A city parks department needs an outdoor security patrol robot for its parks and housing estates. Its guards can't cover every path at night, and fixed cameras miss what lies behind hedges. The robot drives set rounds, shows the control room what it sees by day and night, and returns to its dock by itself. The fleet is bought by tender, about 100 robots a year.

It shares the paths with children, dogs and people who may be lying on the ground. It must see them, or touch them gently, and stop. Anyone must be able to stop it. Only an attendant with a key may free a dead robot and push it away. Fuses and computers must be reachable without lifting the body off.

The docks are already installed. Each has an infrared beacon and two sprung plates, 40 mm square, 60 mm between centres, 250 mm above the ground and 50 mm proud of the dock's face (48 V, 15 A).

| Need | Target or limit |
|---|---|
| Length, width (850 mm gates) | at most 1,100 and 750 mm |
| Height at any camera angle (service van) | at most 1,150 mm |
| Mass | at most 100 kg |
| Turning round | within a 1.8 m circle |
| Speed; patrol at a mean 150 W | 1.5 m/s; 6 h |
| Gradient; lip | 15%; 15 mm |
| Person lying ahead, 200 mm high | seen, and no contact above 0.4 m/s |
| Force on a leg until stopped | at most 150 N |
| Abuse of the front end | 400 N push; 200 N down at its outer end |
| Camera | endless pan at 60°/s, tilt −45 to +90°, optics 0.5 kg, eye at least 700 mm high |
| Weather | IP54, −20 to +40 °C |

---

## What the paths ask of the wheels

I size the drive for the full 100 kg.

- **Gradient:** 981 N × 0.148 + 3% rolling drag = 175 N. On 260 mm tyres that is 175 × 0.13 / 2 = 11.4 N m per wheel.
- **Lip:** small rear wheels are the hard case. If two 160 mm castors carry 40% of the weight, a 15 mm lip needs 392 N × 46.6 / 65 = 281 N, or 18.3 N m per drive wheel.
- **Speed:** 1.5 m/s is 110 rpm.

## Turning in 1.8 m

| Choice | Option | Result |
|---|---|---|
| Steering | Car steering, 0.67 m wheelbase, 40° lock | Needs a circle of about 2.8 m: out |
| | Four fixed wheels, skidding | A turn takes 0.7 × 981 × 0.3 / 0.283 × 0.13 = 95 N m in all, and tears gravel |
| | **Two driven wheels, two castors behind** | Turns about its axle; the rear corner sweeps 801 mm, a 1.6 m circle |
| Soft contact | Bumper alone, from 1.5 m/s | Needs about 430 mm of stroke |
| | **Sensors slow it to 0.4 m/s first** | 45 mm is enough if the tyres grip |
| Body | Moulded shell | Large tools for 100 a year |
| | **Folded and welded sheet** | Flat facets, no tools |
| Head drive | Direct motors | Need holding brakes |
| | **Belt and single-start worm** | Holds itself |

A single castor would leave only 121 mm of support each side of the centreline under the head. The pair, 350 mm apart, gives 221 mm. The 12 kg battery lies 65 mm behind the axle, to load the drive wheels.

## Wheel drive

Each wheel has a 400 W servo motor of 1.27 N m and a 25:1 right-angle reducer. That gives about 28 N m after losses, and 120 rpm. The right angle lets the motors lie lengthwise. The reducer is rated at 40 N m.

The wheel's load must not reach the reducer, so a 20 mm C45 axle runs in two 6204 bearings in its own housing. With 300 N per wheel and threefold jolts, 900 N × 43.5 mm / 785 mm³ = 50 MPa at the outer bearing. A clamp coupling joins axle and reducer, with keys in reserve.

Spring-applied brakes park the robot. A key lock on the rear panel opens both through Bowden cables and keeps the key until the brakes are on again.

## Meeting people

The laser scanner looks out about 550 mm above the ground, so it passes over someone lying down. Two sonars in the front panel, 272 mm high, cover that. I estimate that they see a 200 mm high body from 0.3 to 1.3 m ahead of the bumper. Slowing to 0.4 m/s takes 0.15 s × 1.5 + (1.5² − 0.4²) / (2 × 2) = 0.75 m. Unless both sonars and the scanner's far field are clear, the safety relay holds the robot to 0.4 m/s.

From 0.4 m/s, 50 ms of switching uses 20 mm of the bumper's stroke. The other 25 mm need 3.2 m/s², or 21 N m per wheel, within the 60 N m peak. But the tyres must find 320 N under some 590 N of load, and more on a descent; where wet ground gives less, the speed must fall or the stroke grow.

The bar slides on two 16 mm stainless rods against coil springs of 0.49 N/mm each. The pair presses with 64 N at rest and 108 N at full stroke. A leg 300 mm off centre also wedges the rods in their acetal bushes, 270 mm apart: at 0.2 friction, 108 / (1 − 2 × 0.2 × 300 / 270) = 194 N. With 200 N down on the bar's end, the nearer rod carries 283 N: × 86.5 mm / 341 mm³ = 72 MPa. Beyond its stroke the carrier lands on the front panel, with a frame tube 4.5 mm behind.

A second safety edge guards the rear, but its underside is 201 mm high and passes over a 200 mm body too. Its tip stands 24.5 mm proud of the charging contacts. The dock's plates reach past it. Turns on the spot swing the tail sideways at up to 0.2 m/s, unguarded: the flanks need edges that stop the wheels through the relay.

## A head that turns without end

Pan and tilt share one drive: a size 17 stepper, a 2:1 belt and a 50-tooth worm wheel, 100:1 in all. At 40% worm efficiency, 4 N m at the head needs 0.10 N m from a motor that holds 0.42. Pods of 3.8 kg that are 20 mm out of balance ask only 0.75 N m. The lead angle of 3.6° lets the worm hold the head without a brake.

A disc spring presses each wheel on its hub. The wheel should slip at about 8 N m, before a forcing hand breaks its teeth. Twelve slip-ring tracks carry power and data. Stop pins keep the tilt from tearing its cables.

The camera sits in one pod and an infrared lamp in the other, on one hollow 20 mm shaft. Four rubber buffers carry the head on the pedestal.

## Pieces and processes for 100 a year

| Pieces | Material | Process | What it asks of the shape |
|---|---|---|---|
| Frame | S235 tube, 30 × 30 × 1.5 | Sawn, drilled, welded | Critical threads are cut after welding |
| Tub and panels | S235, mostly 1.5 mm | Laser, brake, welded | Straight bends |
| Shell, scanner well | 5052, 2 mm | Laser, fold, TIG | Flat facets; 4 mm radius on the shell's creases |
| Pedestal | 5052, 3 to 6 mm | Laser, brake, TIG | Two folded halves |
| Axle housings | 6061 | Turned | Bearing seats bored in one chucking |
| Bumper | Stainless 304 | Bent, sawn, welded | 60 mm bend radius |
| Pan base, turret halves | A356 | Sand cast, milled | 1.5° draft, 2 mm stock |
| Pod bodies | 6063 | Extruded | One constant section |
| Worms and wheels | C45; phosphor bronze | Turned, ground; hobbed | Plain helical teeth |
| Body gaskets | EPDM foam | Laser | Spacers set the squeeze at screwed joints |
| Lens holder, drive dog | PA12 | Sintered | Small, lightly loaded |

Motors, reducers, tyres, castors, battery, scanner, sensors, bearings and safety relay are bought.

## Power and cables

The 48 V, 25 Ah pack holds 1,200 Wh; six hours at 150 W take 900. Its cells must not charge below 0 °C, so it has a 150 W heater. Warming 12 kg from −20 to +5 °C takes 12 × 1 kJ/kg K × 25 K = 300 kJ; with some 40 W lost on the way, that is about 45 minutes. The dock can give 720 W, and feeds the heater through the charging inlet before the protection board lets the cells charge. Drivers and converters sit on a belly plate that gives off their heat. Computers and fuse sit on a damped tray under a deck hatch. Power, signal, network and stop lines have different plugs. The stop button takes the torque off the wheels, drops the contactor and cuts the head's motor feed, while the computers stay on.

## Building and opening it

1. Weld frame and tub, coat them, and lower the frame into the tub, with shims at the drive plates.
2. Fit castors, axle units, motors, wheels and bumper.
3. Fit belly plate, battery, tray and harness.
4. Build shell, pedestal, scanner and head as one upper body and lower it on four posts. Shims fill the gap at the tail.
5. Plug it in through the hatch and close that.

The hatch serves daily work. A battery change needs the upper body's leads unplugged through the hatch, four deck and four tail screws out, and the whole upper body lifted off. I accept that for a closed deck, but the upper body needs lifting points for a hoist, so that nobody drops it; its weight and balance have to be worked out.

## Check against the brief

The model that follows still lacks the low safety edges, the flank edges, a freer bumper, the packing behind the front panel, more stop buttons, the lifting points and the new tray layout. All hold up its release.

| Target | Verdict |
|---|---|
| Length, width | Met: 960 and 659 mm |
| Height | Met: 945 mm level, 1,018 mm with the camera 45° down |
| Mass | Met by estimate: budget 75 kg, sum of the pieces nearer 86 kg; to be weighed |
| Turning | Met: 1.6 m |
| Speed, 6 h | Met by calculation with a warm, new pack; capacity when cold or aged has to be worked out |
| 15%, 15 mm lip | Torque met; grip on wet ground to be tested |
| Person lying ahead | Sight and slowing to be tested; gentle touch missed, as the bumper's underside is 228 mm high and passes over a 200 mm body. Only three low range sensors, read by the computer and not by the safety relay, are left to stop the robot. Low safety edges across the full width, ahead of the tyres and behind the castors, must stop the wheels through the relay; their height and give have to be worked out, so that they clear the lip, the foot of a 15% slope, the dock and the range sensors' view |
| Force on a leg | Missed at the bar's end: 194 N. Needs softer springs, or ball bushes on hardened rods; impact to be tested |
| 200 N down | 72 MPa in the rod; its weld in the carrier's 2 mm wall to be tested |
| 400 N push | To be tested; the panel may dent, so packing must fill the 4.5 mm behind it |
| Pan, tilt, optics | Ranges met; motor torque at speed and sight by night to be tested |
| Eye height | Met: 808 mm at the lowest |
| IP54 | To be tested by dust and spray |
| −20 to +40 °C | Charging met by calculation, after about 45 minutes of heating from −20 °C; heating and running to be tested |
| Dock | Met in size: contacts 60 mm apart, 252 mm high; homing to be tested |
| Stop button, key release | Key release met; stop missed, as the one button, 440 mm high at the tail, is out of reach from the front. The pedestal's sides need one each |
| Fuses and computers in reach | Met for the main fuse, the power board's fuses and the computers' plugs; taking out a computer, or the charge guard with its fuse, needs the upper body off. These must move to where they come out through the hatch; if the tray needs a second tier for that, it must leave the other fuses and the plugs in reach |

Weak spots:

- The worm wheels have no throat. They suit the light running load, but wouldn't last long at a steady 4 N m; their wear has to be worked out.
- The guard on the head's data line stops static, not lightning; the buyer must say whether it patrols in storms.
- Exposed laser-cut edges must be broken by hand before folding.

design.py (build123d, millimetres) builds the pieces and their assembly, and ends with product, the parts list, where each made piece names the folder of its shop programs. Its other words: bodies: what moves as one, the first standing still; joins: how the copies of a body hold; joints: a tree, each at 0 in the pose drawn; stops: copies that meet at the end of a range; couples: gears, screws, belts and cables; rolls: how it runs on the floor; springs: their two ends; cables: drawn only; order: each copy with the way it comes from, and how far; show: about six seconds of the product at work; along: threaded on before the wire is fixed; yearly: how many are made in a year; spec: the ratings, loads, sizes and flows of such a product; drives: what moves each axis; tools: tool points with their payload. Part 1 of 7:

FILE: design.py
"""Outdoor security patrol robot: two driven wheels, two castors, a laser scanner and a pan-tilt head.

The origin is on the floor under the middle of the drive axle. The robot faces -y; its left side is +x.
"""
import math
from functools import cache

from build123d import *


def circle_of(d, count, start=0):
    """Points on a bolt circle."""
    return [(d / 2 * math.cos(a), d / 2 * math.sin(a)) for a in (math.radians(start + 360 * k / count) for k in range(count))]


def corners(a, b, x=0, y=0):
    """Four points, a and b to each side of x, y."""
    return [(x + i * a, y + j * b) for j in (-1, 1) for i in (1, -1)]


def mirrored(*points):
    """Each point, and its twin on the other side of x = 0."""
    return [(side * x, y) for x, y in points for side in ((1, -1) if x else (1,))]


def rim_screws(x, ends, band, spread=None):
    """Ten points along the middle of a band that goes round an opening; the two inner ones in front may be spread."""
    side, front, rear = x + band / 2, ends[0] - band / 2, ends[1] + band / 2
    return mirrored((side, front), (side, (front + rear) / 2), (side, rear), (spread or side / 3, front), (side / 3, rear))


# Standard threads, screws and small parts
SIDES = (1, -1)
PITCH = {2: 0.4, 3: 0.5, 4: 0.7, 5: 0.8, 6: 1, 8: 1.25, 10: 1.5}
CORE = {2: 1.6, 3: 2.5, 4: 3.3, 5: 4.2, 6: 5, 8: 6.8}  # tap drills
CLEAR = {2: 2.4, 3: 3.4, 4: 4.5, 5: 5.5, 6: 6.6, 8: 9, 10: 11}
COUNTERBORE = {2: 4.4, 3: 6, 4: 8}
COUNTERSINK = 2.24  # ISO 10642: the head's diameter over the thread's
CAP_HEAD = {2: 3.8, 3: 5.5, 4: 7, 5: 8.5, 6: 10}  # ISO 4762
BUTTON_HEAD = {4: 7.6, 5: 9.5, 6: 10.5}  # ISO 7380
HEXAGON = {3: 5.5, 4: 7, 5: 8, 6: 10, 12: 18, 16: 24, 19: 22}
FLANGE_BOLT = {8: (13, 8.1, 18, 1.2), 10: (15, 9.2, 22.3, 1.5)}  # DIN 6921: hexagon, height, flange, its edge
NYLON_NUT = {4: (3.2, 5), 5: (4.7, 6.2), 6: (5.2, 7), 16: (14.8, 19.6)}  # ISO 10511: the hexagon's height, and the whole
CLINCH = {4: (5.4, 7.9, 2), 5: (6.4, 8.7, 2)}  # hole, body, height
WELD_NUT = (12.5, 17, 8)  # DIN 929 M10: hole, hexagon, height
RIVET_NUT = {6: (9, 13, 15.5, 6.5), 8: (11, 16, 18, 8)}  # hole, head, length, thread length
RIVET_HEAD = 1.5
CIRCLIP = {8: (7.6, 0.8, 1.5, 3.2), 20: (19, 1.2, 2.6, 4), 47: (49.5, 1.75, 4.4, 6.4), 62: (65, 2, 5.5, 7.3)}  # DIN 471 and 472: groove, thickness, width, lug
CLIP_PLAY = 0.1
KEY_SEAT = {5: (3, 2.3), 6: (3.5, 2.8)}  # DIN 6885: depth in the shaft and in the hub
LEAD_IN, SLIP, PRESS, SNUG = 0.5, 0.04, 0.02, 0.01  # chamfer at the mouth of a fit; play of a sliding fit; interference of a large seat and of a small one
GRIND_STOCK, CENTRE_HOLE = 0.3, 4  # on the diameter
SEAM = 0.3  # gap between the edges of a folded seam, before it is welded
GASKET_T, GASKET_SQUEEZED, GASKET_SHIM = 1, 0.8, {3: 6, 4: 7}  # rubber; a shim of that diameter round each screw sets the squeeze
FOAM_T, FOAM_SQUEEZED, FOAM_W, FOAM_SPACER = 3, 2, 18, 10  # soft closed-cell EPDM (25 kPa at 25%), sticky on one side; a spacer round each screw sets the squeeze
O_RING, O_GROOVE = 1.5, (2, 1.15)  # cord; width and depth of its groove
TERMINAL, TERMINAL_SLEEVE, WELD_STUD = (5.3, 9.5, 1), (6.7, 8.3, 21.8), (13, 1, 12)  # M5: the ring; its sleeve's diameter and ends; the stud's flange and length
VENT_D = 4

# Wheels
TYRE_D, TYRE_W, TRACK = 260, 80, 566
AXLE_Z, TOP_SPEED = TYRE_D / 2, 1500  # mm a second
TREAD_DEPTH, TREAD_BLOCKS = 4, 36
RIM_GUARD, RIM_GUARD_R = (76, 36), 2.5  # a rib round each sidewall: its radius and its offset from the middle
TREAD_ROWS = [(130, 0, 0), (129, 11, 11), (125.5, 21.5, 24), (118.5, 31.5, 48)]  # radius, offset from the middle, slant
RIM_BEAD, RIM_W, RIM_D, RIM_WEB, RIM_BORE = 100, 55, 132, 4, 40
WHEEL_BOLTS = circle_of(70, 4, 45)
CASTOR_D, CASTOR_W, CASTOR_H, CASTOR_TRAIL = 160, 40, 195, 55
CASTOR_X, CASTOR_Y, CASTOR_AXLE = 175, 612, (CASTOR_TRAIL, CASTOR_D / 2 - CASTOR_H)
CASTOR_PLATE, CASTOR_HOLES, CASTOR_RACE, CASTOR_HUB = (110, 140, 4), corners(40, 52.5), (86, 14), 59
CASTOR_BOLTS = [(side * CASTOR_X + x, CASTOR_Y + y) for side in SIDES for x, y in CASTOR_HOLES]

# Blue tub
TUB_T, TUB_R = 1.5, 1.5
TUB_X, TUB_FRONT, TUB_REAR, FLOOR_Z, LEDGE_Z = 233, -91, 733, 85, 296
TUB_IN = TUB_X - TUB_T
CHIN_Z, BAND_Y, BAND_Z, BAND_T, BAND_R = 139, -70, 117, 3, 3  # the front panel is tucked under, down to the crossmember
FLOOR_FRONT, STEP_Y, REAR_TOP = -45, 470, 322
ARCH = [(482, 88), (494, 124), (532, 160), (560, 164)]  # the castors swing under it
LEDGE = [(237, -83), (308, -3), (308, 163), (288, 198), (288, 610), (237, 717)]  # splash ledge inside the shell
LEDGE_SEAL_T, LEDGE_SEAL_W, LEDGE_SEAL_PRESS = 5, 20, 1.8
D_SEAL_W, D_SEAL_WALL, D_SEAL_BEND, D_SEAL_PRESS = 12, 1.5, 10, LEDGE_SEAL_PRESS  # hollow, and 10 high when free: the shell squeezes it by 40%, and it closes a gap of 3 to 9
SLOT_X, SLOT_Z, SLOT_SIZE = 128, 272, (100, 19)
NOTCH_W, NOTCH_Z = 80, 271  # behind the shell's tab
RANGER_X, RANGER_Z, RANGER_D, RANGER_BEZEL = (182, 0, -182), 105, 16, (34, 21, 1)
HATCH_X, HATCH_Y, BELLY_Y, BELLY_T = 177, (476, 612), (240, 449), 4  # service openings in the deck and in the floor
HATCH_SPREAD, HATCH_LIP, HATCH_RELIEF = 128, (224, 11), (2, 5)  # the front screws stand clear of the pedestal's overhang, and a lip stiffens the edge between them
HATCH_BAND = 10  # the gasket's width along that lip
HATCH_SCREWS, BELLY_SCREWS = rim_screws(HATCH_X, HATCH_Y, FOAM_W, HATCH_SPREAD), rim_screws(HATCH_X, BELLY_Y, FOAM_W)

# Rear panel: safety edge, sensors and brake release
REAR_EDGE, REAR_EDGE_Z, REAR_EDGE_LEAD, REAR_EDGE_ROOM = (410, 20, 40), 211, (-140, 0), (11, 4)  # length, height and reach; the room for the screws' heads
EDGE_RAIL_T, EDGE_RAIL_LEG, EDGE_RAIL_SCREWS = 1.5, 12, mirrored((0, 0), (180, 0))
REAR_Z, REAR_SONAR_X, DOCK_X, RELEASE_X = 245, 178, 95, 135
RELEASE_THREAD, RELEASE_FLATS, RELEASE_FLANGE, RELEASE_NUT_H = 19, 16, (23, 4), 4  # the usual cam lock barrel: M19 x 1 with two flats
RELEASE_L, RELEASE_TRAVEL, RELEASE_CYLINDER, RELEASE_COLLAR, KEYHOLE = 36, 7, 11, (13, 4), (1.6, 7, 18)

# White shell
SHELL_T, SHELL_R, CREASE_R = 2, 2, 4  # the shell's own creases run every way, along the rolling direction too, so they take twice the least radius
SHELL_GAP = 6  # to the tub at nose and tail: only the deck screws locate the shell, and the weldments scatter by 3 each way
SHELL_FOOT, SHELL_CREASE, DECK_Z = 284, 386, 466
NOSE_X, NOSE_Y, TAB_X, TAB_Z = 234, TUB_FRONT - SHELL_GAP - SHELL_T, 59, 259
FENDER_X, FENDER_FRONT, FENDER_REAR = 314, -5, 165
FLANK_X, FLANK_FRONT, FLANK_REAR = 294, 200, 612
TAIL_X, TAIL_Y = 238, TUB_REAR + SHELL_GAP + SHELL_T
DECK_X, DECK_FRONT, DECK_CORNER, DECK_REAR = 256, -40, 520, 635
FLANK_CREASE = SHELL_CREASE + (DECK_Z - SHELL_CREASE) * (FENDER_X - FLANK_X) / (FENDER_X - DECK_X)
WELL_X, WELL_Z, WELL_REAR = 80, 420, 122
SONAR_Z, SONAR_D = 286, 22
CORNER_SONAR_Z, CORNER_SONAR_SIZE, SLIT_X, SLIT_W = 320, (44, 25), 19, 2
SPEAKER_Z, SPEAKER_HOLES, SPEAKER_HOLE = 347, circle_of(34, 12), 2.5
TAIL_SCREWS, TAIL_HOLE, TAIL_WASHER = mirrored((100, 298), (190, 298)), 11.5, (5.3, 20, 1.5)  # the holes give 3 each way
TAIL_SHIM_W, TAIL_SHIM_ENDS, TAIL_SEAL_X = 22, (-17, 7), 218
PANEL_HOLE, STOP_X, ISOLATOR_X, RESET_X = 22.3, -90, -10, 70  # on the tail's slope
PANEL_KEY = (3.2, 24.1 - PANEL_HOLE / 2)  # IEC 60947-5-1: the key notch's width, and its reach from the hole's middle
ISOLATOR_PEGS, ISOLATOR_PEG = corners(18, 18)[::3], (4, 3)  # on the 36 square of its front plate
ANTENNA_AT, ANTENNA_HOLE = (-60, 575), 12.2
HATCH_Z, LOOP_AT = DECK_Z + FOAM_SQUEEZED, (174, 444)
SHELL_STUD, FRAME_STUD_Y = (130, 440), 320  # earth studs
DECK_WINDOW, DECK_WINDOW_Y = (120, 100), 285
DECK_RIB, DECK_RIB_T, DECK_RIB_Y = (2 * DECK_X - 16, 30), 3, HATCH_Y[0] - 20  # length and depth

# Pedestal
PED_T, PED_R, PED_TOP, PED_KNEE, PED_UNDERCUT = 3, 4, 648, 558, 68
PED_PLAN = [(30, 125), (133, 186), (133, 453), (30, 514)]
PED_FOOT_T, PED_RING_T, PED_RING_W, LID_T = 5, 6, 18, 3
PED_RIM, PED_SOLE = PED_TOP - LID_T - FOAM_SQUEEZED, DECK_Z + FOAM_SQUEEZED
LID_SCREWS = mirrored((0, 137), (121, 193), (121, 320), (121, 446), (0, 502))
LID_HOLE = 60
LOOP_Z, GLAND_HOLE = 528, 12.3
BREATHER_AT, BREATHER, CHEEK_SCREW_Z, CHEEK_SCREW_X = (-104, 200), (7, 10), 630, -46

# Scanner
SCANNER_W, SCANNER_H, SCANNER_Z, SCANNER_SWING = 155, 185, 425, 2
SCANNER_Y, SCANNER_R, SCANNER_REAR = 27, 72, 115  # its mirror's axis, its round front and its back
WINDOW_Z = (501, 521, 578, 597)
SCANNER_OPTICS_REAR, STATUS_PANEL, STATUS_Z, STATUS_LAMPS = SCANNER_Y + 36, (84, 10, 24), SCANNER_Z + 10, [(x, SCANNER_Z + 22) for x in (-24, -17, -10, -3)]  # width, and height at the ends and in the middle
OPTICS_SCREWS, STATUS_SCREWS, SUNK_HEAD = [(50, 511), (58, 549), (50, 587)], mirrored((34, STATUS_Z + 6)), (6.5, 5, 2)  # each head's recess, diameter and depth
SCANNER_PLUG_Y, SCANNER_PLUG_X, SCANNER_SOCKET, SCANNER_PLUG = 88, (-28, 0, 28), (12, 14, 8), (15, 40)  # M12, under it: supply, Ethernet and field outputs
WELL_WINDOW, WELL_GASKET_T, WELL_GASKET_W = (84, 30), 7, 8
BRACKET_T, BRACKET_R, BRACKET_Y, BRACKET_W, BRACKET_TOP, BRACKET_FOOT = 3, 4, 92, 48, 553, 31
SCANNER_KNOB, SCANNER_PIVOT, HOOD_SCREWS = (BRACKET_Y, 497), (BRACKET_Y, 540), [(100, 572), (100, 594)]
SCANNER_THREADS, SCANNER_THREAD = [SCANNER_KNOB, SCANNER_PIVOT, *HOOD_SCREWS], 15
BRACKET_SCREWS = corners(99, 14, y=BRACKET_Y)
HOOD_Z, HOOD_FRONT, HOOD_CORNER, HOOD_WING = 614, -42, 34, (74, 118, 556)

# Head: damper, base and turret
PAN_Y, TILT_Z = 382, 877
TILT_RANGE = (-45, 90)
DISC_D, DAMPER_T, BUFFER_D, BUFFER_H, FLANGE_T = 220, 4, 25, 30, 6
BUFFERS, BUFFER_PLATE, BUFFER_STUD, BUFFER_THREAD = corners(65, 65), 2, 18, 6
BOOT_D, BOOT_WALL, BOOT_H = 140, 3, BUFFER_H + 1
GUARD_D, GUARD_WALL, GUARD_H = BOOT_D - 2 * BOOT_WALL, 2, BUFFER_H - 5  # the collar inside the boot
FLANGE_Z = PED_TOP + DAMPER_T + BUFFER_H
BASE_Z, BASE_D, BASE_H, BASE_FLAT, BASE_WALL = FLANGE_Z + FLANGE_T, 154, 90, 69, 5
BASE_SCREWS, BASE_BOSS, BASE_SEAL_INSET = circle_of(140, 4, 45), 13, 2
BASE_CEILING, BASE_PAD_D, NECK_D, NECK_TOP, NECK_CORE = 78, 116, 76, 118, 52
DRAFT, CAST_STOCK, CAST_R = 1.5, 2, 3
BARREL_D, TURRET_X, TURRET_WALL = 136, 77, 4.5
SKIRT_D, SKIRT_TOP_D, SKIRT_Z = 146, 131, -97  # from the tilt axis
TURRET_FLOOR, TURRET_FLOOR_T, FLOOR_SPOT, FLOOR_BORE = -63, 8, 80, 48
TURRET_PAD_X, TURRET_BOSS_D, TURRET_PAD, TURRET_PAD_R = 57, 56, (108, 46), 12
TURRET_SCREWS, TURRET_SEAT, TURRET_BOSS = mirrored((63, -57), (0, 58)), 10, 13
TEST_PORT_X, TEST_PORT_ANGLE, TEST_PORT_DEPTH = 17, 47, (10, 20)  # from the top toward the front; of its thread, and of its hole
TURRET_DOWELS, DOWEL_D, DOWEL_L, DOWEL_DEPTH = mirrored((41, 42)), 4, 12, 7
SPLIT = GASKET_SQUEEZED / 2

# Head: pods, measured from the tilt axis, with z forward and y up
POD_X, POD_W, POD_H, POD_D, POD_CORNER = 123, 86, 102, 104, 10
POD_WALL, POD_FLOOR = 3, 46
POD_FRONT, POD_REAR, CAP_T = 93, -137, 8
POD_ENDS = (POD_REAR + CAP_T + GASKET_SQUEEZED, POD_FRONT - CAP_T - GASKET_SQUEEZED)
CAP_SCREWS, POD_BOSS_D, POD_THREAD, CAP_SCREW_SINK = corners(36, 28), 10, 9, 3.3
CAP_POCKET_D, CAP_POCKET = 74, 4
LENS_Y, LENS_HOLE, GLASS_D, GLASS_T, GLASS_PLAY = -5, 42, 50, 3, 1
LAMP_WINDOW, LAMP_GLASS = (78, 70), (83, 75)  # height and width of each oval
LAMP_LENSES, LAMP_LENS_D, LAMP_LENS_H = [(0, 0), *circle_of(48, 6, 90)], 20, 12
SHADE_T, SHADE_R, SHADE_GAP, SHADE_FRONT, SHADE_REAR, SHADE_LOW, SHADE_INNER = 1.5, 38, 5, 112, -142, -47, 60
SHADE_SCREWS, SHADE_STEP, SHADE_STEP_ENDS = [(SHADE_FRONT + SHADE_REAR) / 2 + z for z in (55, -55)], 11, (15, -25)
WIPER_AT, WIPER_L, WIPER_PARK, WIPER_SWEEP = (-32, -14), 56, -38, 95

# Bumper
BUMPER_Y, BUMPER_Z, BUMPER_STRAIGHT, BUMPER_SWEEP, BUMPER_END, BUMPER_BEND = -171, 242, 232, 18, 74, 60
BUMPER_D, BUMPER_WALL, EDGE_D = 20, 2, 28
CARRIER_L, CARRIER_W, CARRIER_WALL = 436, 25, 2
CARRIER_Y = BUMPER_Y + (BUMPER_D + CARRIER_W) / 2
BUMPER_TRAVEL = TUB_FRONT - CARRIER_Y - CARRIER_W / 2
ROD_X, ROD_D, ROD_BORE, ROD_L, EDGE_LEAD_HOLE = 178, 16, 10, 380, 6
BUSH_D, BUSH_L, BUSH_FLANGE, BUSH_BARB = 20, 29.5, (26, 2), 20.6
BUSH_BORE = ROD_D + 0.6  # the rods and their seats are welded, and lie within 0.3
COLLAR_D, COLLAR_L, ROD_WIPER = 28, 12, (24, 4)
SPRING_WIRE, SPRING_D, SPRING_COILS, SPRING_FREE = 2, 22, 36, 290

# Frame of 30 x 30 x 1.5 tube
TUBE, TUBE_WALL, TUBE_R = 30, 1.5, 3
PLATE_T, PLATE_W, PLATE_LOW = 6, 110, 89
SHIM_T = 1  # the frame's play in the tub, on each side
PLATE_X = TUB_IN - SHIM_T - PLATE_T
RAIL_X, RAIL_FRONT, RAIL_REAR = PLATE_X - TUBE / 2, -85, 690
RAIL_TOP = BUMPER_Z + TUBE / 2
RAIL_MID, RAIL_L = (RAIL_FRONT + RAIL_REAR) / 2, RAIL_REAR - RAIL_FRONT
CROSS_Y, CROSS_L, BEAM_L = (RAIL_FRONT + TUBE / 2, 200), 2 * RAIL_X - TUBE, 2 * RAIL_X + TUBE
COLLAR_Y = RAIL_FRONT + TUBE + BUSH_FLANGE[1]
SPRING_FITTED = CROSS_Y[1] - TUBE / 2 - BUSH_FLANGE[1] - COLLAR_Y - COLLAR_L
PORTAL_Y = (200, 370)
BEAM_TOP = DECK_Z - SHELL_T - RIVET_HEAD
POST_CAP_T, BEAM_SLEEVE, BEAM_HOLES = 6, (6.4, 12, TUBE - TUBE_WALL + RIVET_HEAD), (13, 8)
POST_L = BEAM_TOP - TUBE - POST_CAP_T - RAIL_TOP
PEDESTAL_BOLT_X, DECK_SCREW_X = (85, 0, -85), (RAIL_X, -RAIL_X)
PEDESTAL_BOLTS = [(x, y) for y in PORTAL_Y for x in PEDESTAL_BOLT_X]
DECK_SCREWS = [(x, y) for y in PORTAL_Y for x in DECK_SCREW_X]
CHANNEL_T, CHANNEL_R, CHANNEL_W, CHANNEL_X, CHANNEL_Z = 3, 3, 140, TUB_IN - 2, CASTOR_H + TUB_T

# Wheel drive, along the axle from the drive plate's inner face
HOUSING_BOLTS, REDUCER_BOLTS = circle_of(67, 6, 30), circle_of(70, 4, 45)
HOUSING_D, HOUSING_WAIST, HOUSING_NOSE = 80, 58, 54
HOUSING_END, HOUSING_TIP, HOUSING_FLANGES = -100, 30, (12, 18)
AXLE_BEARING, AXLE_BEARINGS = (20, 47, 14), (-36, 8)  # 6204
AXLE_SEAL, SLEEVE_L = (25, 40, 7), 17
AXLE_D, AXLE_COLLAR, STUB_END, AXLE_THREAD, AXLE_END = 20, 26, -64, 16, 96
AXLE_SEAT, AXLE_BORE, AXLE_SHOULDER = AXLE_D + SNUG, AXLE_BEARING[1], AXLE_BEARINGS[1] + AXLE_BEARING[2]
HUB_START, HUB_END, HUB_D, HUB_FLANGE = AXLE_SHOULDER + SLEEVE_L, 72, 88, 10
WHEEL_MID = TRACK / 2 - PLATE_X
HUB_FACE = WHEEL_MID - RIM_WEB / 2
HUB_KEY, STUB_KEY, REDUCER_KEY, SERVO_KEY = (6, 25, 55), (6, 22, -51.5), (5, 25, -80), (5, 20, 18)  # width, length, middle
COUPLING_D, COUPLING_ENDS, COUPLING_STEP, COUPLING_SLIT = 40, (-94, -39), STUB_END - 1, 1.5
COUPLING_SCREWS, COUPLING_SEAT, COUPLING_ACCESS = [(-14.5, z) for z in (-88, -74, -58, -46)], 6, 9.5
SERVO, SERVO_PILOT, SERVO_SHAFT, SERVO_SHAFT_D = 60, 50, 30, 14  # 60 frame: pilot 50, four M5 on 70, shaft 14
REDUCER_RATIO, REDUCER_INPUT, REDUCER_FACE = 25, -176, 66
SERVO_LENGTHS, SERVO_FLANGE = (85, 35, 25), 8  # motor, brake, encoder
SERVO_SOCKETS = [12 - sum(SERVO_LENGTHS[:k]) for k in (1, 2, 3)]
LEVER_Z, LEVER_PIN, LEVER_SECTION, LEVER_ARM, LEVER_SWING = -SERVO_LENGTHS[0] - 6, 4, (3, 8), 41, 10  # the brake's hand release
ABUTMENT_Z = -sum(SERVO_LENGTHS[:2])
HOUSING_GROOVE = (CIRCLIP[47][0], AXLE_BEARINGS[0] - CIRCLIP[47][1] - CLIP_PLAY, AXLE_BEARINGS[0])

# Battery and electrics
BATTERY, BATTERY_Y, TRAY_T, TRAY_R, TRAY_Z, TRAY_LIP = (300, 220, 150), 65, 2, 2, 178, 25
PAD_SIZE, PAD_T, PAD_SQUEEZED = (25, 200), 3, 2.5
STRAP_X, STRAP_W = (60, -60), 25
BATTERY_Z = TRAY_Z + TRAY_T + PAD_T
TRAY_SEAT = RAIL_TOP + RIVET_HEAD
STRAP_SCREWS = [(x, y) for y in CROSS_Y for x in STRAP_X]
BELLY_Z = FLOOR_Z - FOAM_SQUEEZED - BELLY_T
SHELF, SHELF_Y, SHELF_T, SHELF_R, SHELF_LIP = (446, 310), 550, 3, 4, 22
MOUNT_D, MOUNT_H, MOUNT_Y = 20, 20, (430, 670)
SHELF_Z = TRAY_SEAT + MOUNT_H
SHELF_MOUNTS = [(side * RAIL_X, y) for y in MOUNT_Y for side in SIDES]
UNIT_EAR, UNIT_FOOT, SOCKET_WALL, SOCKET_FLOOR, SOCKET_ROW, PLUG_GRIP = 12, 2, 1.5, 2, 24, 8
PLUG_SIZES = {  # width, depth, and how far it goes in; each kind mates with its own sockets only
    "Power plug": (21, 10, 10), "Branch plug": (16, 8, 7), "Motor plug": (15, 13, 8), "Supply plug": (9.6, 9.6, 9), "Computer plug": (6.9, 8.3, 7), "Network plug": (11.7, 8, 12), "Safety plug": (14.7, 8, 7),
    "Plug": (12.5, 6, 6), "Brake plug": (7.9, 7, 6), "Encoder plug": (11, 5.4, 8), "USB plug": (12, 4.5, 9), "Aerial plug": (20, 9, 8), "Head plug": (19.8, 11, 8)}
XT90, XT60, MT60, V24, V12, RJ45, SAFE, SIGNAL, BRAKE, ENCODER, USB, COAX, HEAD = PLUG_SIZES
HEAT_UNITS = {  # middle x, y and turn of each copy; length, width and height; rows of sockets, each with its use and its kind
    "Servo driver": ([(85, 283, 0), (-85, 283, 0)], (120, 76, 40), [{"power": XT90, "motor": MT60, "encoder": ENCODER}, {"bus": SIGNAL, "safe stop": SAFE, "logic": V24}]),
    "Converter 24 V": ([(120, 386, 0)], (74, 74, 32), [{"in": XT60, "out": V24}]),
    "Converter 12 V": ([(-120, 386, 0)], (74, 74, 32), [{"main": V12, "in": XT60}, {"vision": V12, "router": V12, "switch": V12}]),
    "Contactor": ([(0, 362, 0)], (108, 72, 56), [{"right": XT90, "line": XT90, "left": XT90}, {"12 V": XT60, "24 V": XT60}, {"precharge": XT60, "coil": SAFE}]),
    "Precharge unit": ([(0, 424, 0)], (70, 40, 24), [{"link": XT60, "coil": SAFE}]),
}
SHELF_UNITS = {
    "Main computer": ([(-100, 465, 180)], (160, 110, 50), [{"safety relay": SIGNAL, "head": SIGNAL, "battery": SIGNAL, "speaker": SIGNAL, "shell sensors": SIGNAL, "rear sensors": SIGNAL},
                                                           {"inertial": USB, "network": RJ45, "left": SIGNAL, "right": SIGNAL, "supply": V12, "tub sensors": SIGNAL}]),
    "Vision computer": ([(-125, 640, 0)], (110, 90, 48), [{"supply": V12, "network": RJ45}]),
    "Network switch": ([(100, 470, 180)], (130, 60, 28), [{"head": RJ45, "scanner": RJ45, "supply": V12, "vision": RJ45, "router": RJ45, "main": RJ45}]),
    "Radio router": ([(-135, 555, 0)], (96, 40, 26), [{"supply": V12, "aerial": COAX, "network": RJ45}]),
    "Inertial unit": ([(100, 420, 0)], (36, 36, 20), [{"data": USB}]),
    "Safety relay": ([(115, 630, 0)], (140, 76, 60), [{"stop": SAFE, "reset": SAFE, "scanner": SAFE, "computer": SIGNAL, "supply": V24},
                                                      {"contactor": SAFE, "right": SAFE, "left": SAFE, "left sonar": SAFE, "front edge": SAFE},
                                                      {"precharge": SAFE, "right sonar": SAFE, "enable": SAFE, "release": SAFE, "rear edge": SAFE}]),
    "Charge guard": ([(-12, 622, 0)], (54, 60, 24), [{"battery": XT60}, {"contacts": XT60}]),
    "Main fuse": ([(-22, 555, 0)], (76, 48, 24), [{"battery": XT90, "contactor": XT90}, {"isolator": XT90}]),
}
LID_UNITS = {"Head coupler": ([(0, 240, 0)], (100, 36, 16), [{"supply out": HEAD, "network out": RJ45, "network in": RJ45, "supply in": HEAD}])}
UNITS = HEAT_UNITS | SHELF_UNITS | LID_UNITS
BATTERY_SOCKETS = {"power": (XT90, 0, 90), "charge": (XT60, 32, 90), "data": (SIGNAL, -32, 90)}
POWER_BOARD, POWER_BOARD_AT, BOARD_T, BOARD_HOLE, STANDOFF_H = (130, 80), (100, 548), 1.6, 3.2, 8
POWER_BOARD_HOLES = corners(60, 35)
POWER_PLUGS = {"supply": (-42, -28), "left brake": (18, -30), "right brake": (-14, -30), "enable": (44, -22), "head": (-28, 30), "scanner": (4, 30), "safety relay": (30, 30), "data": (-52, 20), "earth": (54, 10),
               "left driver": (22, -4), "right driver": (-10, -4)}
BLOCK, BLOCK_Z, BLOCK_BOSS = (150, 50, 10), 252, (96, 22, 6)
BLOCK_SCREWS, CONTACT, CONTACT_STUD, CONTACT_X, CONTACT_SINK = corners(64, 15), (30, 8), (5, 26, 16), (30, -30), 3  # the stud's diameter, length and thread

# Worm drive of pan and tilt, about the wheel's middle, with the worm along x
MODULE, WHEEL_TEETH, WORM_D, BACKLASH, PRESSURE_ANGLE = 1, 50, 16, 0.08, 20
WORM_LEAD = math.pi * MODULE
LEAD_ANGLE = math.degrees(math.atan(MODULE / WORM_D))
WHEEL_D = MODULE * WHEEL_TEETH / math.cos(math.radians(LEAD_ANGLE))
WORM_Y = 33.1
WHEEL_FACE, DRIVE_FACE = 10, 15
CLUTCH_D, CLUTCH_FLANGE, CLUTCH_ENDS = 32, (46, 3), (-1, DRIVE_FACE - CIRCLIP[20][1])
CLUTCH_FACE, TAB_T = WHEEL_FACE / 2 + CLUTCH_FLANGE[1], 1
DISC_SPRING, DISC_SPRING_FITTED = (20.4, 40, 1.5), 2.15  # DIN 2093 B, 2.65 high when free: it presses with 1750 N, and the wheel slips at 8 N m
WHEEL_RECESS = (DISC_SPRING[1] + 0.6, TAB_T + DISC_SPRING_FITTED - WHEEL_FACE / 2)
WHEEL_KEY, MAGNET_AT, MAGNET = (6, 14, 6), circle_of(39, 1, TILT_RANGE[0])[0], (4, 2)  # the tilt's home is the low end of its range, so it is always sought downward
WORM_L, WORM_NECK, WORM_SHOULDER, WORM_ENDS = 20, 11, 17.5, (-26.5, 41)
WORM_BEARING, WORM_BEARING_FLANGE = (8, 19, 6), (22, 1.5)  # F698
WORM_JOURNAL, WORM_BORE = WORM_BEARING[0] + 0.008, WORM_BEARING[1]  # only the inner rings are pressed; the outer ones slide into 19 H7, up to their flanges
GEAR_CASE_X, GEAR_CASE_Y, GEAR_CASE_LOW, GEAR_ROOM, GEAR_ROOM_R = 22, (21, 54), -13, (16, 43.5), 5.5
GEAR_CASE_SCREWS, GEAR_SCREW_GRIP, MOTOR_PLATE_T, BELT_TAKE_UP = mirrored((9, 48.5)), 8, 4, 1.2
GEAR_CASE_DOWELS, GEAR_DOWEL_L, GEAR_DOWEL_GRIP = mirrored((17, 46.5)), 20, 8  # they set the centre distance, and take the worm's thrust
BELT_PITCH, BELT_TEETH, BELT_W, BELT_SPAN = 2, 70, 6, 39.49  # GT2
PULLEYS, PULLEY_HUB, PULLEY_FACE = {20: (5, 16, 16, 3), 40: (8, 18, 28, 4)}, 7, 7  # by teeth: bore, hub, flange, set screw
SHAFT_FLAT, WORM_FLAT_L = 0.5, 9
STEPPER, STEPPER_L, STEPPER_PILOT, STEPPER_SCREWS = 42.3, 40, 22, corners(15.5, 15.5)  # NEMA 17
HOME_SCREW, HOME_SWITCH = (0, -39), (12, 27, 5.5)

# Pan spindle, from the base's rim, and tilt shaft
PAN_BEARING, PAN_SEAL, CLAMP_RING_T = (35, 62, 14), (40, 62, 7), 3  # 6007
PAN_SHOULDER = CLUTCH_ENDS[1] + CLAMP_RING_T - DRIVE_FACE
PAN_BEARINGS = (BASE_CEILING + PAN_SHOULDER, BASE_CEILING + PAN_SHOULDER + PAN_BEARING[2])
PAN_BORE, PAN_LEDGE = PAN_BEARING[1] - PRESS, 56
PAN_CLIP = PAN_BEARINGS[1] + PAN_BEARING[2]
BASE_GROOVE = (CIRCLIP[62][0], PAN_CLIP, PAN_CLIP + CIRCLIP[62][1] + CLIP_PLAY)
PAN_SEAT = PAN_BEARING[0] - SNUG  # g5: the spindle slides into the inner rings, and the lock nut clamps them
PAN_WHEEL, PAN_TURN = BASE_CEILING - DRIVE_FACE, 25  # the pan drive is turned so far that a driver reaches its screws through the open turret
SHAFT_D, SHAFT_BORE, CLAMP_RING_D, LOCK_NUT, TAB_SLOT = 20, 10, 42, (20, 32, 6), (4, 1.5)
SHAFT_SEAT, HUB_BORE = SHAFT_D + SNUG, SHAFT_D + SNUG + SLIP  # 20 k6 for the bearings; the keyed hubs that slide over it are bored 20 F8
SPINDLE_END, SPINDLE_FACE, SPINDLE_FLANGE, SPINDLE_SPIGOT = 51.5, TILT_Z + TURRET_FLOOR - BASE_Z, (76, 6), 3
SPINDLE_SCREWS = circle_of(62, 6, -60)[:3]  # all in the housing, so that the cover comes off and leaves the spindle in place
SLIP_RING_D, SLIP_RING_L, SLIP_RING_SCREWS, FLANGE_CABLE_HOLE = 22, 34, circle_of(35, 3, 90), (-42, 10, 22)
ROTOR_DRUM, ROTOR_STUB, SPINDLE_LEAD_IN, SPINDLE_NOTCH, DRIVE_DOG_INSERT = (14, 30), (7.8, 9), 1, 6, (3, 4, 3)
DRIVE_DOG_HUB, DRIVE_DOG_BORES, DRIVE_DOG_PILOT, DRIVE_DOG_PLAY, DRIVE_DOG_Z = (16, 11), (8, 6.4), 10, 0.5, SLIP_RING_L + 1  # the bores for the rotor's stub and for its leads
HEAD_BOARD, HEAD_BOARD_Y, HEAD_BOARD_CORNER, HEAD_BOARD_HOLES = (92, 46), -39, 22, mirrored((42, 19), (23, -18))
HEAD_STANDOFFS = [(x, HEAD_BOARD_Y + y) for x, y in HEAD_BOARD_HOLES]
HEAD_PLUGS = {"supply": (-40, 6), "pan motor": (27, 18), "slip ring": (-22, 18), "pan home": (40, 6)}
TILT_BEARING, TILT_SEAL = (20, 42, 12), (20, 35, 7)  # 6004
TILT_BORE, TILT_SEAT_DEPTH, TILT_WHEEL = TILT_BEARING[1], TILT_BEARING[2] + 0.1, TURRET_PAD_X - DRIVE_FACE
POD_HUB_D, POD_HUB_T, POD_HUB_LIP, POD_PILOT, POD_HUB_SCREWS = 44, 12, (16, 2), 24, circle_of(35, 4, 45)
TILT_END = POD_X - POD_W / 2 + POD_WALL + POD_HUB_T
DOG, DOG_SCREW_L, TILT_WINDOW, TILT_WINDOW_X = (4, 3), 16, (30, 9), -24
TILT_CLIPS = [(TILT_WHEEL + CLUTCH_ENDS[1], 1), (-TURRET_PAD_X, 1)]  # the face that is pressed on, and the way it is pressed
CLUTCH_NUT, CLUTCH_WASHER = (25, 38, 7), (28, 2)  # KM5, and a support washer DIN 988
CLUTCH_NUT_X = TILT_WHEEL - WHEEL_FACE / 2 + TAB_T - CLUTCH_WASHER[1]
CLUTCH_THREAD = (CLUTCH_NUT_X - 10, CLUTCH_NUT_X - 0.6)
STOP_ARM, STOP_BOSS, STOP_ARM_X = (44, 17, 12), 36, CIRCLIP[20][1] - TURRET_PAD_X
STOP_PINS, STOP_PIN, STOP_PIN_DEPTH = mirrored((38, 0)), (8, 20), 12  # the arm meets them 3 degrees beyond each end of the range
CAMERA, CAMERA_Z, CAMERA_SCREWS, SLED = (50, 62, 64), 46, (26, 62), (30, 10)
SLED_ENDS = (-82, 76)
TURRET_BOARD, TURRET_BOARD_Y, TURRET_BOARD_HOLES, TURRET_STANDOFF_H = (52, 34), -39, mirrored((14, 7)), 25
TURRET_STANDOFFS = [(x, TURRET_BOARD_Y - y) for x, y in TURRET_BOARD_HOLES]
TURRET_PLUGS = {"slip ring": (22, 0), "pods": (-22, -3), "tilt motor": (0, -9), "tilt home": (0, 2)}
POD_BOARD, POD_BOARD_Z, POD_BOARD_HOLES = (60, 40), -34, corners(24, 10)
POD_STANDOFFS = [(POD_BOARD_Z + x, y) for x, y in POD_BOARD_HOLES]
POD_PLUGS = {"supply": (-13, 15.5), "camera": (8, 15.5), "lamp": (-13, -15.5), "wiper": (8, -15.5)}
HOLDER, HOLDER_T, HOLDER_SCREWS, HOLDER_FEET = (79, 74), 9, mirrored((31, 0)), 3
LAMP_BOARD_Z = POD_ENDS[1] - LAMP_LENS_H - BOARD_T
LAMP_BRACKET_T, LAMP_BRACKET_R, LAMP_BRACKET_W, LAMP_LEAD, LAMP_LEAD_HOLE = 3, 4, 28, (-17, -26), 10
WIPER_SHAFT, WIPER_EARS, WIPER_LIFT, BLADE = 3, [(1, 7.5), (1, -7.5)], 1, (44, 2, 3)
WIPER_SCREWS = [(WIPER_AT[0] + x, WIPER_AT[1] + y) for x, y in WIPER_EARS]
WIPER_CORD, WIPER_SEAL_ROOM, BLADE_PRESS = 1, (4.6, 1.4), 0.1
WIPER_HUB, WIPER_HUB_ENDS, LEAF_SCREWS = (10, 6), (-5, 12), [(5, 0), (9.5, 0)]  # its width and height; along the arm
LEAF_T, LEAF_W, LEAF_R, LEAF_BENDS, LEAF_FREE = 0.3, 5, 2, (16, 29), 4  # bent 4 degrees further than it sits, it presses with 0.7 N: 16 N a metre of blade
BLADE_MID, BLADE_BACK, BLADE_BOSS, BLADE_SCREW, BLADE_PILOT = WIPER_L - BLADE[0] / 2, (4, 3), (5, 13, 4.5), (2.2, 4.5), 1.7
BLADE_SCREWS, PARK_PIN, PARK_PIN_DEPTH = [(BLADE_MID, 4 * s) for s in SIDES], (3, 8), 4
PARK_PIN_AT = tuple(Vector(WIPER_AT) + Vector(20, -(BLADE_BACK[0] + PARK_PIN[0]) / 2).rotate(Axis.Z, WIPER_PARK))[:2]


# ---------------------------------------------------------------- features that many pieces share
LOW, HIGH = (Align.CENTER, Align.CENTER, Align.MIN), (Align.CENTER, Align.CENTER, Align.MAX)
CUT, KEEP = Mode.SUBTRACT, Mode.INTERSECT
HERE, OVER = Location(), Rot(180, 0, 0)


def facing(origin, z, x=(1, 0, 0)):
    return Plane(origin, x_dir=x, z_dir=z)


def level(z):
    return Plane.XY.offset(z)


def upright(y):
    """A plane across the robot at y, with x to the left and y up; it looks forward."""
    return Plane.XZ.offset(-y)


def block(x, y, z, mode=Mode.ADD):
    """A box between two values each of x, y and z."""
    with Locations((sum(x) / 2, sum(y) / 2, sum(z) / 2)):
        Box(abs(x[1] - x[0]), abs(y[1] - y[0]), abs(z[1] - z[0]), mode=mode)


def rounds(plane, points, d, length, mode=Mode.ADD):
    """Round bosses that stand on the plane, or hang under it if the length is negative."""
    with Locations(*[plane.location * Location(p) for p in points]):
        Cylinder(d / 2, abs(length), align=LOW if length > 0 else HIGH, mode=mode)


def holes(plane, points, d, depth):
    """Holes that go in under the plane, or above it if the depth is negative."""
    rounds(plane, points, d, -depth, CUT)


def drill_depth(d, depth):
    return depth + 3 * PITCH[d]


def tapped(plane, points, d, depth):
    """Blind threads, drilled three pitches deeper."""
    holes(plane, points, d, depth)
    holes(plane, points, CORE[d], math.copysign(drill_depth(d, abs(depth)), depth))


def countersunk(plane, points, d, depth):
    """Holes for ISO 10642 screws whose heads lie flush with the plane's underside."""
    holes(plane, points, CLEAR[d], -depth)
    with Locations(*[plane.location * Location(p) for p in points]):
        Cone(COUNTERSINK * d / 2, d / 2, (COUNTERSINK - 1) * d / 2, align=LOW, mode=CUT)


def broken(profile):
    """The corners (diameter, z) of a turned profile; a third figure chamfers that corner."""
    out = []
    for before, here, after in zip([profile[-1], *profile], profile, [*profile[1:], profile[0]]):
        if len(here) == 2:
            out.append(here)
            continue
        for other in (before, after):
            way = Vector((other[0] - here[0]) / 2, other[1] - here[1]).normalized() * here[2]
            out.append((here[0] + 2 * way.X, here[1] + way.Y))
    return out


def half_section(profile, grooves=()):
    """The sketch that a turned piece is revolved from; a groove is its two diameters and its two ends."""
    with BuildSketch(Plane.XZ) as sketch:
        with BuildLine():
            Polyline(*[(d / 2, z) for d, z in broken(profile)], close=True)
        make_face()
        for d0, d1, z0, z1 in grooves:
            with Locations(((d0 + d1) / 4, (z0 + z1) / 2)):
                Rectangle(abs(d1 - d0) / 2, z1 - z0, mode=CUT)
    return sketch.sketch


def outline(plane, points, radius=0):
    with BuildSketch(plane) as sketch:
        with BuildLine():
            Polyline(*points, close=True)
        make_face()
        if radius:
            fillet(sketch.vertices(), radius)
    return sketch.sketch


def set_off(points, distances):
    """The corners of a closed outline whose edges are each moved to their left."""
    lines = []
    for a, b, distance in zip(points, [*points[1:], points[0]], distances):
        way = (Vector(b) - Vector(a)).normalized()
        lines.append((Vector(a) + Vector(-way.Y, way.X) * distance, way))
    return [tuple(p + u * ((q - p).cross(v).Z / u.cross(v).Z))[:2] for (p, u), (q, v) in zip([lines[-1], *lines], lines)]


def strip(plane, line, t, r):
    """The section of a bent sheet: one face follows the line, the metal lies to its left, and r is the inside radius."""
    points = [Vector(p) for p in line]
    ways = [(b - a).normalized() for a, b in zip(points, points[1:])]
    lefts = [Vector(-w.Y, w.X) for w in ways]
    backs = [p + (m + n) * (t / (1 + m.dot(n))) for p, m, n in zip(points, [lefts[0], *lefts], [*lefts, lefts[-1]])]
    with BuildSketch(plane) as sketch:
        with BuildLine():
            Polyline(*points, *backs[::-1], close=True)
        make_face()
        for face, back, u, v in zip(points[1:], backs[1:], ways, ways[1:]):
            for corner, radius in zip((face, back) if u.cross(v).Z > 0 else (back, face), (r + t, r)):
                fillet(sketch.vertices().sort_by_distance(corner)[0], radius)
    return sketch.sketch


def facet_plane(points, inside):
    """A facet's plane, which looks away from the point inside, and its corners anticlockwise."""
    points = [Vector(p) for p in points]
    normal = sum((a.cross(b) for a, b in zip(points, [*points[1:], points[0]])), Vector()).normalized()
    if normal.dot(points[0] - Vector(inside)) < 0:
        points, normal = points[::-1], -normal
    return Plane(points[0], x_dir=points[1] - points[0], z_dir=normal), points


def facet_blank(facets, name, bends, t, r, inside):
    """The flat part of a facet: each edge stands back for its bend, or for its seam with the next facet."""
    plane, points = facet_plane(facets[name], inside)
    backs, neighbours = [], []
    for a, b in zip(points, [*points[1:], points[0]]):
        other = next((n for n in facets if n != name and all(p in map(Vector, facets[n]) for p in (a, b))), None)
        turn = math.radians(plane.z_dir.get_angle(facet_plane(facets[other], inside)[0].z_dir)) if other else 0
        bent = (name, other) in bends or (other, name) in bends
        gap = SEAM / 2 if any(other in pair for pair in bends) else 0
        backs.append((r + t) * math.tan(turn / 2) if bent else t * math.tan(turn / 2) + gap)
        neighbours.append(other)
    flat = set_off([tuple(plane.to_local_coords(p))[:2] for p in points], backs)
    ends = [plane.from_local_coords(p) for p in flat]
    return plane, flat, dict(zip(neighbours, zip(ends, [*ends[1:], ends[0]])))


def fold(facets, bends, t, r, inside, relief=0):
    """Adds a sheet that is folded to the outer facets, along the edges between the pairs in bends. Each bend stops short of its corners by the relief."""
    blanks = {name: facet_blank(facets, name, bends, t, r, inside) for pair in bends for name in pair}
    for plane, flat, _ in blanks.values():
        extrude(outline(plane, flat), amount=t, dir=-plane.z_dir, mode=Mode.ADD)
    for first, second in bends:
        (plane, _, edges), (next_plane, _, next_edges) = blanks[first], blanks[second]
        start, end = edges[second]
        way, down = (end - start).normalized(), -plane.z_dir
        along = sorted((p - start).dot(way) for p in (start, end, *next_edges[first]))
        a, b = start + way * (along[1] + relief), start + way * (along[2] - relief)
        edge = Face(Wire.make_polygon([a, b, b + down * t, a + down * t]))
        revolve(edge, Axis(a + down * (r + t), way), plane.z_dir.get_angle(next_plane.z_dir))


def tube_section(size, wall, radius):
    with BuildSketch() as sketch:
        RectangleRounded(size, size, radius)
        RectangleRounded(size - 2 * wall, size - 2 * wall, radius - wall, mode=CUT)
    return sketch.sketch


def flatted(plane, d, width):
    """A circle with a flat on each side."""
    with BuildSketch(plane) as sketch:
        Circle(d / 2)
        Rectangle(width, d + 2, mode=KEEP)
    return sketch.sketch


def shaft_keyway(d, key):
    width, length, middle = key
    with BuildSketch(Plane.YZ.offset(d / 2 - KEY_SEAT[width][0])) as seat:
        with Locations((0, middle)):
            SlotOverall(length, width, rotation=90)
    return seat.sketch


def hub_keyway(d, width, ends):
    block((0, d / 2 + KEY_SEAT[width][1]), (-width / 2, width / 2), ends, CUT)


def opening(z, ends, more=0):
    """A service opening between its ends, or what is so much larger all round."""
    with BuildSketch(level(z)) as sketch:
        with Locations((0, sum(ends) / 2)):
            RectangleRounded(2 * (HATCH_X + more), ends[1] - ends[0] + 2 * more, 10)
    return sketch.sketch


def opening_gasket(ends, screws):
    extrude(opening(0, ends, FOAM_W), amount=FOAM_T)
    extrude(opening(0, ends), amount=FOAM_T, mode=CUT)
    holes(Plane.XY, screws, FOAM_SPACER, -FOAM_T)

# ---------------------------------------------------------------- white shell
def shell_facets():
    """The shell's outer faces. Every crease is level, so each slope is parallel to the wall under it."""
    nose_run = (FENDER_X - NOSE_X) / (FENDER_FRONT - NOSE_Y)
    tail_run = (FLANK_X - TAIL_X) / (TAIL_Y - FLANK_REAR)
    deck_nose = NOSE_X - (FENDER_X - DECK_X)
    deck = [(deck_nose, DECK_FRONT), (DECK_X, DECK_FRONT + (DECK_X - deck_nose) / nose_run), (DECK_X, DECK_CORNER), (DECK_X - (DECK_REAR - DECK_CORNER) * tail_run, DECK_REAR)]
    deck = [(x, y, DECK_Z) for x, y in deck]
    crease = [(NOSE_X, NOSE_Y, SHELL_CREASE), (FENDER_X, FENDER_FRONT, SHELL_CREASE), (FENDER_X, FENDER_REAR, SHELL_CREASE), (FLANK_X, FLANK_FRONT, FLANK_CREASE), (FLANK_X, FLANK_REAR, FLANK_CREASE), (TAIL_X, TAIL_Y, FLANK_CREASE)]
    foot = [(x, y, SHELL_FOOT) for x, y, _ in crease]
    other = lambda points: [(-x, y, z) for x, y, z in points]
    across = lambda points: points + other(points[::-1])
    side = {
        "nose corner slope": [deck[0], deck[1], crease[1], crease[0]],
        "side slope": [deck[1], deck[2], *crease[4:0:-1]],
        "tail corner slope": [deck[2], deck[3], crease[5], crease[4]],
        **{name: [crease[k], crease[k + 1], foot[k + 1], foot[k]] for k, name in enumerate(["nose corner", "fender", "cheek", "flank", "tail corner"])},
    }
    return {
        "deck": across(deck),
        "nose slope": across([deck[0], crease[0]]),
        "nose": across([crease[0], foot[0], (TAB_X, NOSE_Y, SHELL_FOOT), (TAB_X, NOSE_Y, TAB_Z)]),
        "tail slope": across([deck[3], crease[5]]),
        "tail": across([crease[5], foot[5]]),
        **{"left " + name: points for name, points in side.items()},
        **{"right " + name: other(points) for name, points in side.items()},
    }


SHELL_FACETS, SHELL_INSIDE = shell_facets(), (0, 300, SHELL_FOOT)
SHELL_BENDS = [
    *[pair for wall in ("nose", "tail", "left nose corner", "right nose corner", "left tail corner", "right tail corner") for pair in (("deck", wall + " slope"), (wall + " slope", wall))],
    *[pair for side in ("left ", "right ") for pair in (("deck", side + "side slope"), (side + "side slope", side + "fender"), (side + "side slope", side + "flank"))],
]


def on_facet(facets, name, inside, z):
    """The plane of a facet, with its origin midway across it at the height z, and y up the facet."""
    plane, points = facet_plane(facets[name], inside)
    cuts = [a + (b - a) * ((z - a.Z) / (b.Z - a.Z)) for a, b in zip(points, [*points[1:], points[0]]) if (a.Z - z) * (b.Z - z) < 0]
    return Plane((cuts[0] + cuts[1]) / 2, x_dir=Vector(0, 0, 1).cross(plane.z_dir), z_dir=plane.z_dir)


NOSE_SLOPE = on_facet(SHELL_FACETS, "nose slope", SHELL_INSIDE, WELL_Z)  # the well's mouth is level with its floor, so rain runs off down the nose
TAIL_SLOPE = on_facet(SHELL_FACETS, "tail slope", SHELL_INSIDE, (FLANK_CREASE + DECK_Z) / 2)
NOSE_CORNERS = [on_facet(SHELL_FACETS, side + " nose corner", SHELL_INSIDE, CORNER_SONAR_Z) for side in ("left", "right")]
SLITS = [plane.location * Pos(-s * SLIT_X, SHELL_FOOT - CORNER_SONAR_Z) for s, plane in zip(SIDES, NOSE_CORNERS)]  # from the foot up to each corner sonar
SLIT_H = CORNER_SONAR_Z - CORNER_SONAR_SIZE[1] / 2 - SHELL_FOOT


def make_shell():
    """One blank, folded like a flower; its seams are TIG welded and ground flush."""
    with BuildPart() as shell:
        fold(SHELL_FACETS, SHELL_BENDS, SHELL_T, CREASE_R, SHELL_INSIDE, SEAM)
        block((-WELL_X, WELL_X), (DECK_FRONT - 8, WELL_REAR), (DECK_Z - 16, DECK_Z), CUT)  # the scanner's well
        with Locations(NOSE_SLOPE):
            Box(2 * WELL_X, 50, 10, align=(Align.CENTER, Align.MIN, Align.CENTER), mode=CUT)
        holes(upright(NOSE_Y), [(0, SONAR_Z)], SONAR_D + 0.2, SHELL_T)
        holes(upright(NOSE_Y), [(x, SPEAKER_Z + z) for x, z in SPEAKER_HOLES], SPEAKER_HOLE, SHELL_T)
        with BuildSketch(*NOSE_CORNERS):
            RectangleRounded(CORNER_SONAR_SIZE[0] + 0.2, CORNER_SONAR_SIZE[1] + 0.2, 2)
        extrude(amount=-SHELL_T, mode=CUT)
        with Locations(*SLITS):
            Box(SLIT_W, 2 * SLIT_H, 3 * SHELL_T, mode=CUT)
        with BuildSketch(level(DECK_Z)):
            with Locations((0, DECK_WINDOW_Y)):
                RectangleRounded(*DECK_WINDOW, 15)
        extrude(amount=-SHELL_T, mode=CUT)
        extrude(opening(DECK_Z, HATCH_Y), amount=-SHELL_T, mode=CUT)
        for points, d in ((PEDESTAL_BOLTS, CLEAR[8] + 1), (DECK_SCREWS, CLEAR[6] + 0.4), (BRACKET_SCREWS + HATCH_SCREWS, CLINCH[5][0]), ([SHELL_STUD], 5), ([LOOP_AT], GLAND_HOLE)):
            holes(level(DECK_Z), points, d, SHELL_T)
        with BuildSketch(TAIL_SLOPE):
            with Locations(*[(-x, 0) for x in (STOP_X, ISOLATOR_X, RESET_X)]):
                Circle(PANEL_HOLE / 2)
                Rectangle(*PANEL_KEY, align=(Align.CENTER, Align.MIN))
        extrude(amount=-SHELL_T, mode=CUT)
        holes(TAIL_SLOPE, [(x - ISOLATOR_X, y) for x, y in ISOLATOR_PEGS], CLEAR[4], SHELL_T)
        holes(upright(TAIL_Y), TAIL_SCREWS, TAIL_HOLE, -SHELL_T)
    return shell.part


def make_slit_cord():
    with BuildPart() as cord:
        block((-SLIT_W / 2, SLIT_W / 2), (0, SLIT_H), (-SHELL_T, 0))
    return cord.part


def make_hatch_cover():
    """Closes the opening over the main fuse, the computers and the plugs of the upper body"""
    front, (width, height), (slot, deep) = HATCH_Y[0] - FOAM_W, HATCH_LIP, HATCH_RELIEF
    with BuildPart() as cover:
        extrude(opening(0, HATCH_Y, FOAM_W), amount=SHELL_T)
        block((-width / 2 - slot, width / 2 + slot), (front, front + deep), (0, SHELL_T), CUT)
        extrude(strip(Plane.YZ, [(front, height), (front, 0), (front + 2 * deep, 0)], SHELL_T, SHELL_R), amount=width / 2, both=True)
        holes(Plane.XY, HATCH_SCREWS, CLEAR[5], -SHELL_T)
        holes(Plane.XY, [ANTENNA_AT], ANTENNA_HOLE, -SHELL_T)
    return cover.part


def make_hatch_gasket():
    """Narrow between the two front screws, so that its push doesn't bow the cover over that long span."""
    with BuildPart() as gasket:
        opening_gasket(HATCH_Y, HATCH_SCREWS)
        with BuildSketch():
            with Locations((0, HATCH_Y[0] - FOAM_W / 2)):
                Rectangle(HATCH_LIP[0], FOAM_W)
                Rectangle(HATCH_LIP[0], HATCH_BAND, mode=CUT)
        extrude(amount=FOAM_T, mode=CUT)
    return gasket.part


def make_deck_rib():
    """Stands on edge under the deck, between the pedestal and the hatch, and holds the deck up against both gaskets. It is TIG stitch welded with the deck clamped flat, clear of the gland and the nuts"""
    with BuildPart() as rib:
        with BuildSketch() as blank:
            Rectangle(*DECK_RIB, align=(Align.CENTER, Align.MAX))
            fillet(blank.vertices().group_by(Axis.Y)[0], 10)
        extrude(amount=DECK_RIB_T)
    return rib.part


CHEEK_PLANE, CHEEK, _ = facet_blank(SHELL_FACETS, "left cheek", [], SHELL_T, CREASE_R, SHELL_INSIDE)
across_x = lambda v: (-v.X, v.Y, v.Z)
OTHER_CHEEK_PLANE = facing(across_x(CHEEK_PLANE.offset(-SHELL_T).origin), across_x(-CHEEK_PLANE.z_dir), across_x(CHEEK_PLANE.x_dir))  # the same blank, turned over


def make_fender_cheek():
    """Closes the back of a fender"""
    with BuildPart() as cheek:
        extrude(outline(Plane.XY, CHEEK), amount=SHELL_T, dir=(0, 0, -1))
    return cheek.part


def well_window(z, more=0):
    """The opening for the scanner's plugs, or what is so much larger all round"""
    with BuildSketch(level(z)) as sketch:
        with Locations((0, SCANNER_PLUG_Y)):
            RectangleRounded(WELL_WINDOW[0] + 2 * more, WELL_WINDOW[1] + 2 * more, 5 + more)
    return sketch.sketch


def make_well_gasket():
    """Squeezed under the scanner; it keeps the rain in the well away from the opening"""
    with BuildPart() as gasket:
        extrude(well_window(WELL_Z, WELL_GASKET_W), amount=WELL_GASKET_T)
        extrude(well_window(WELL_Z), amount=WELL_GASKET_T, mode=CUT)
    return gasket.part
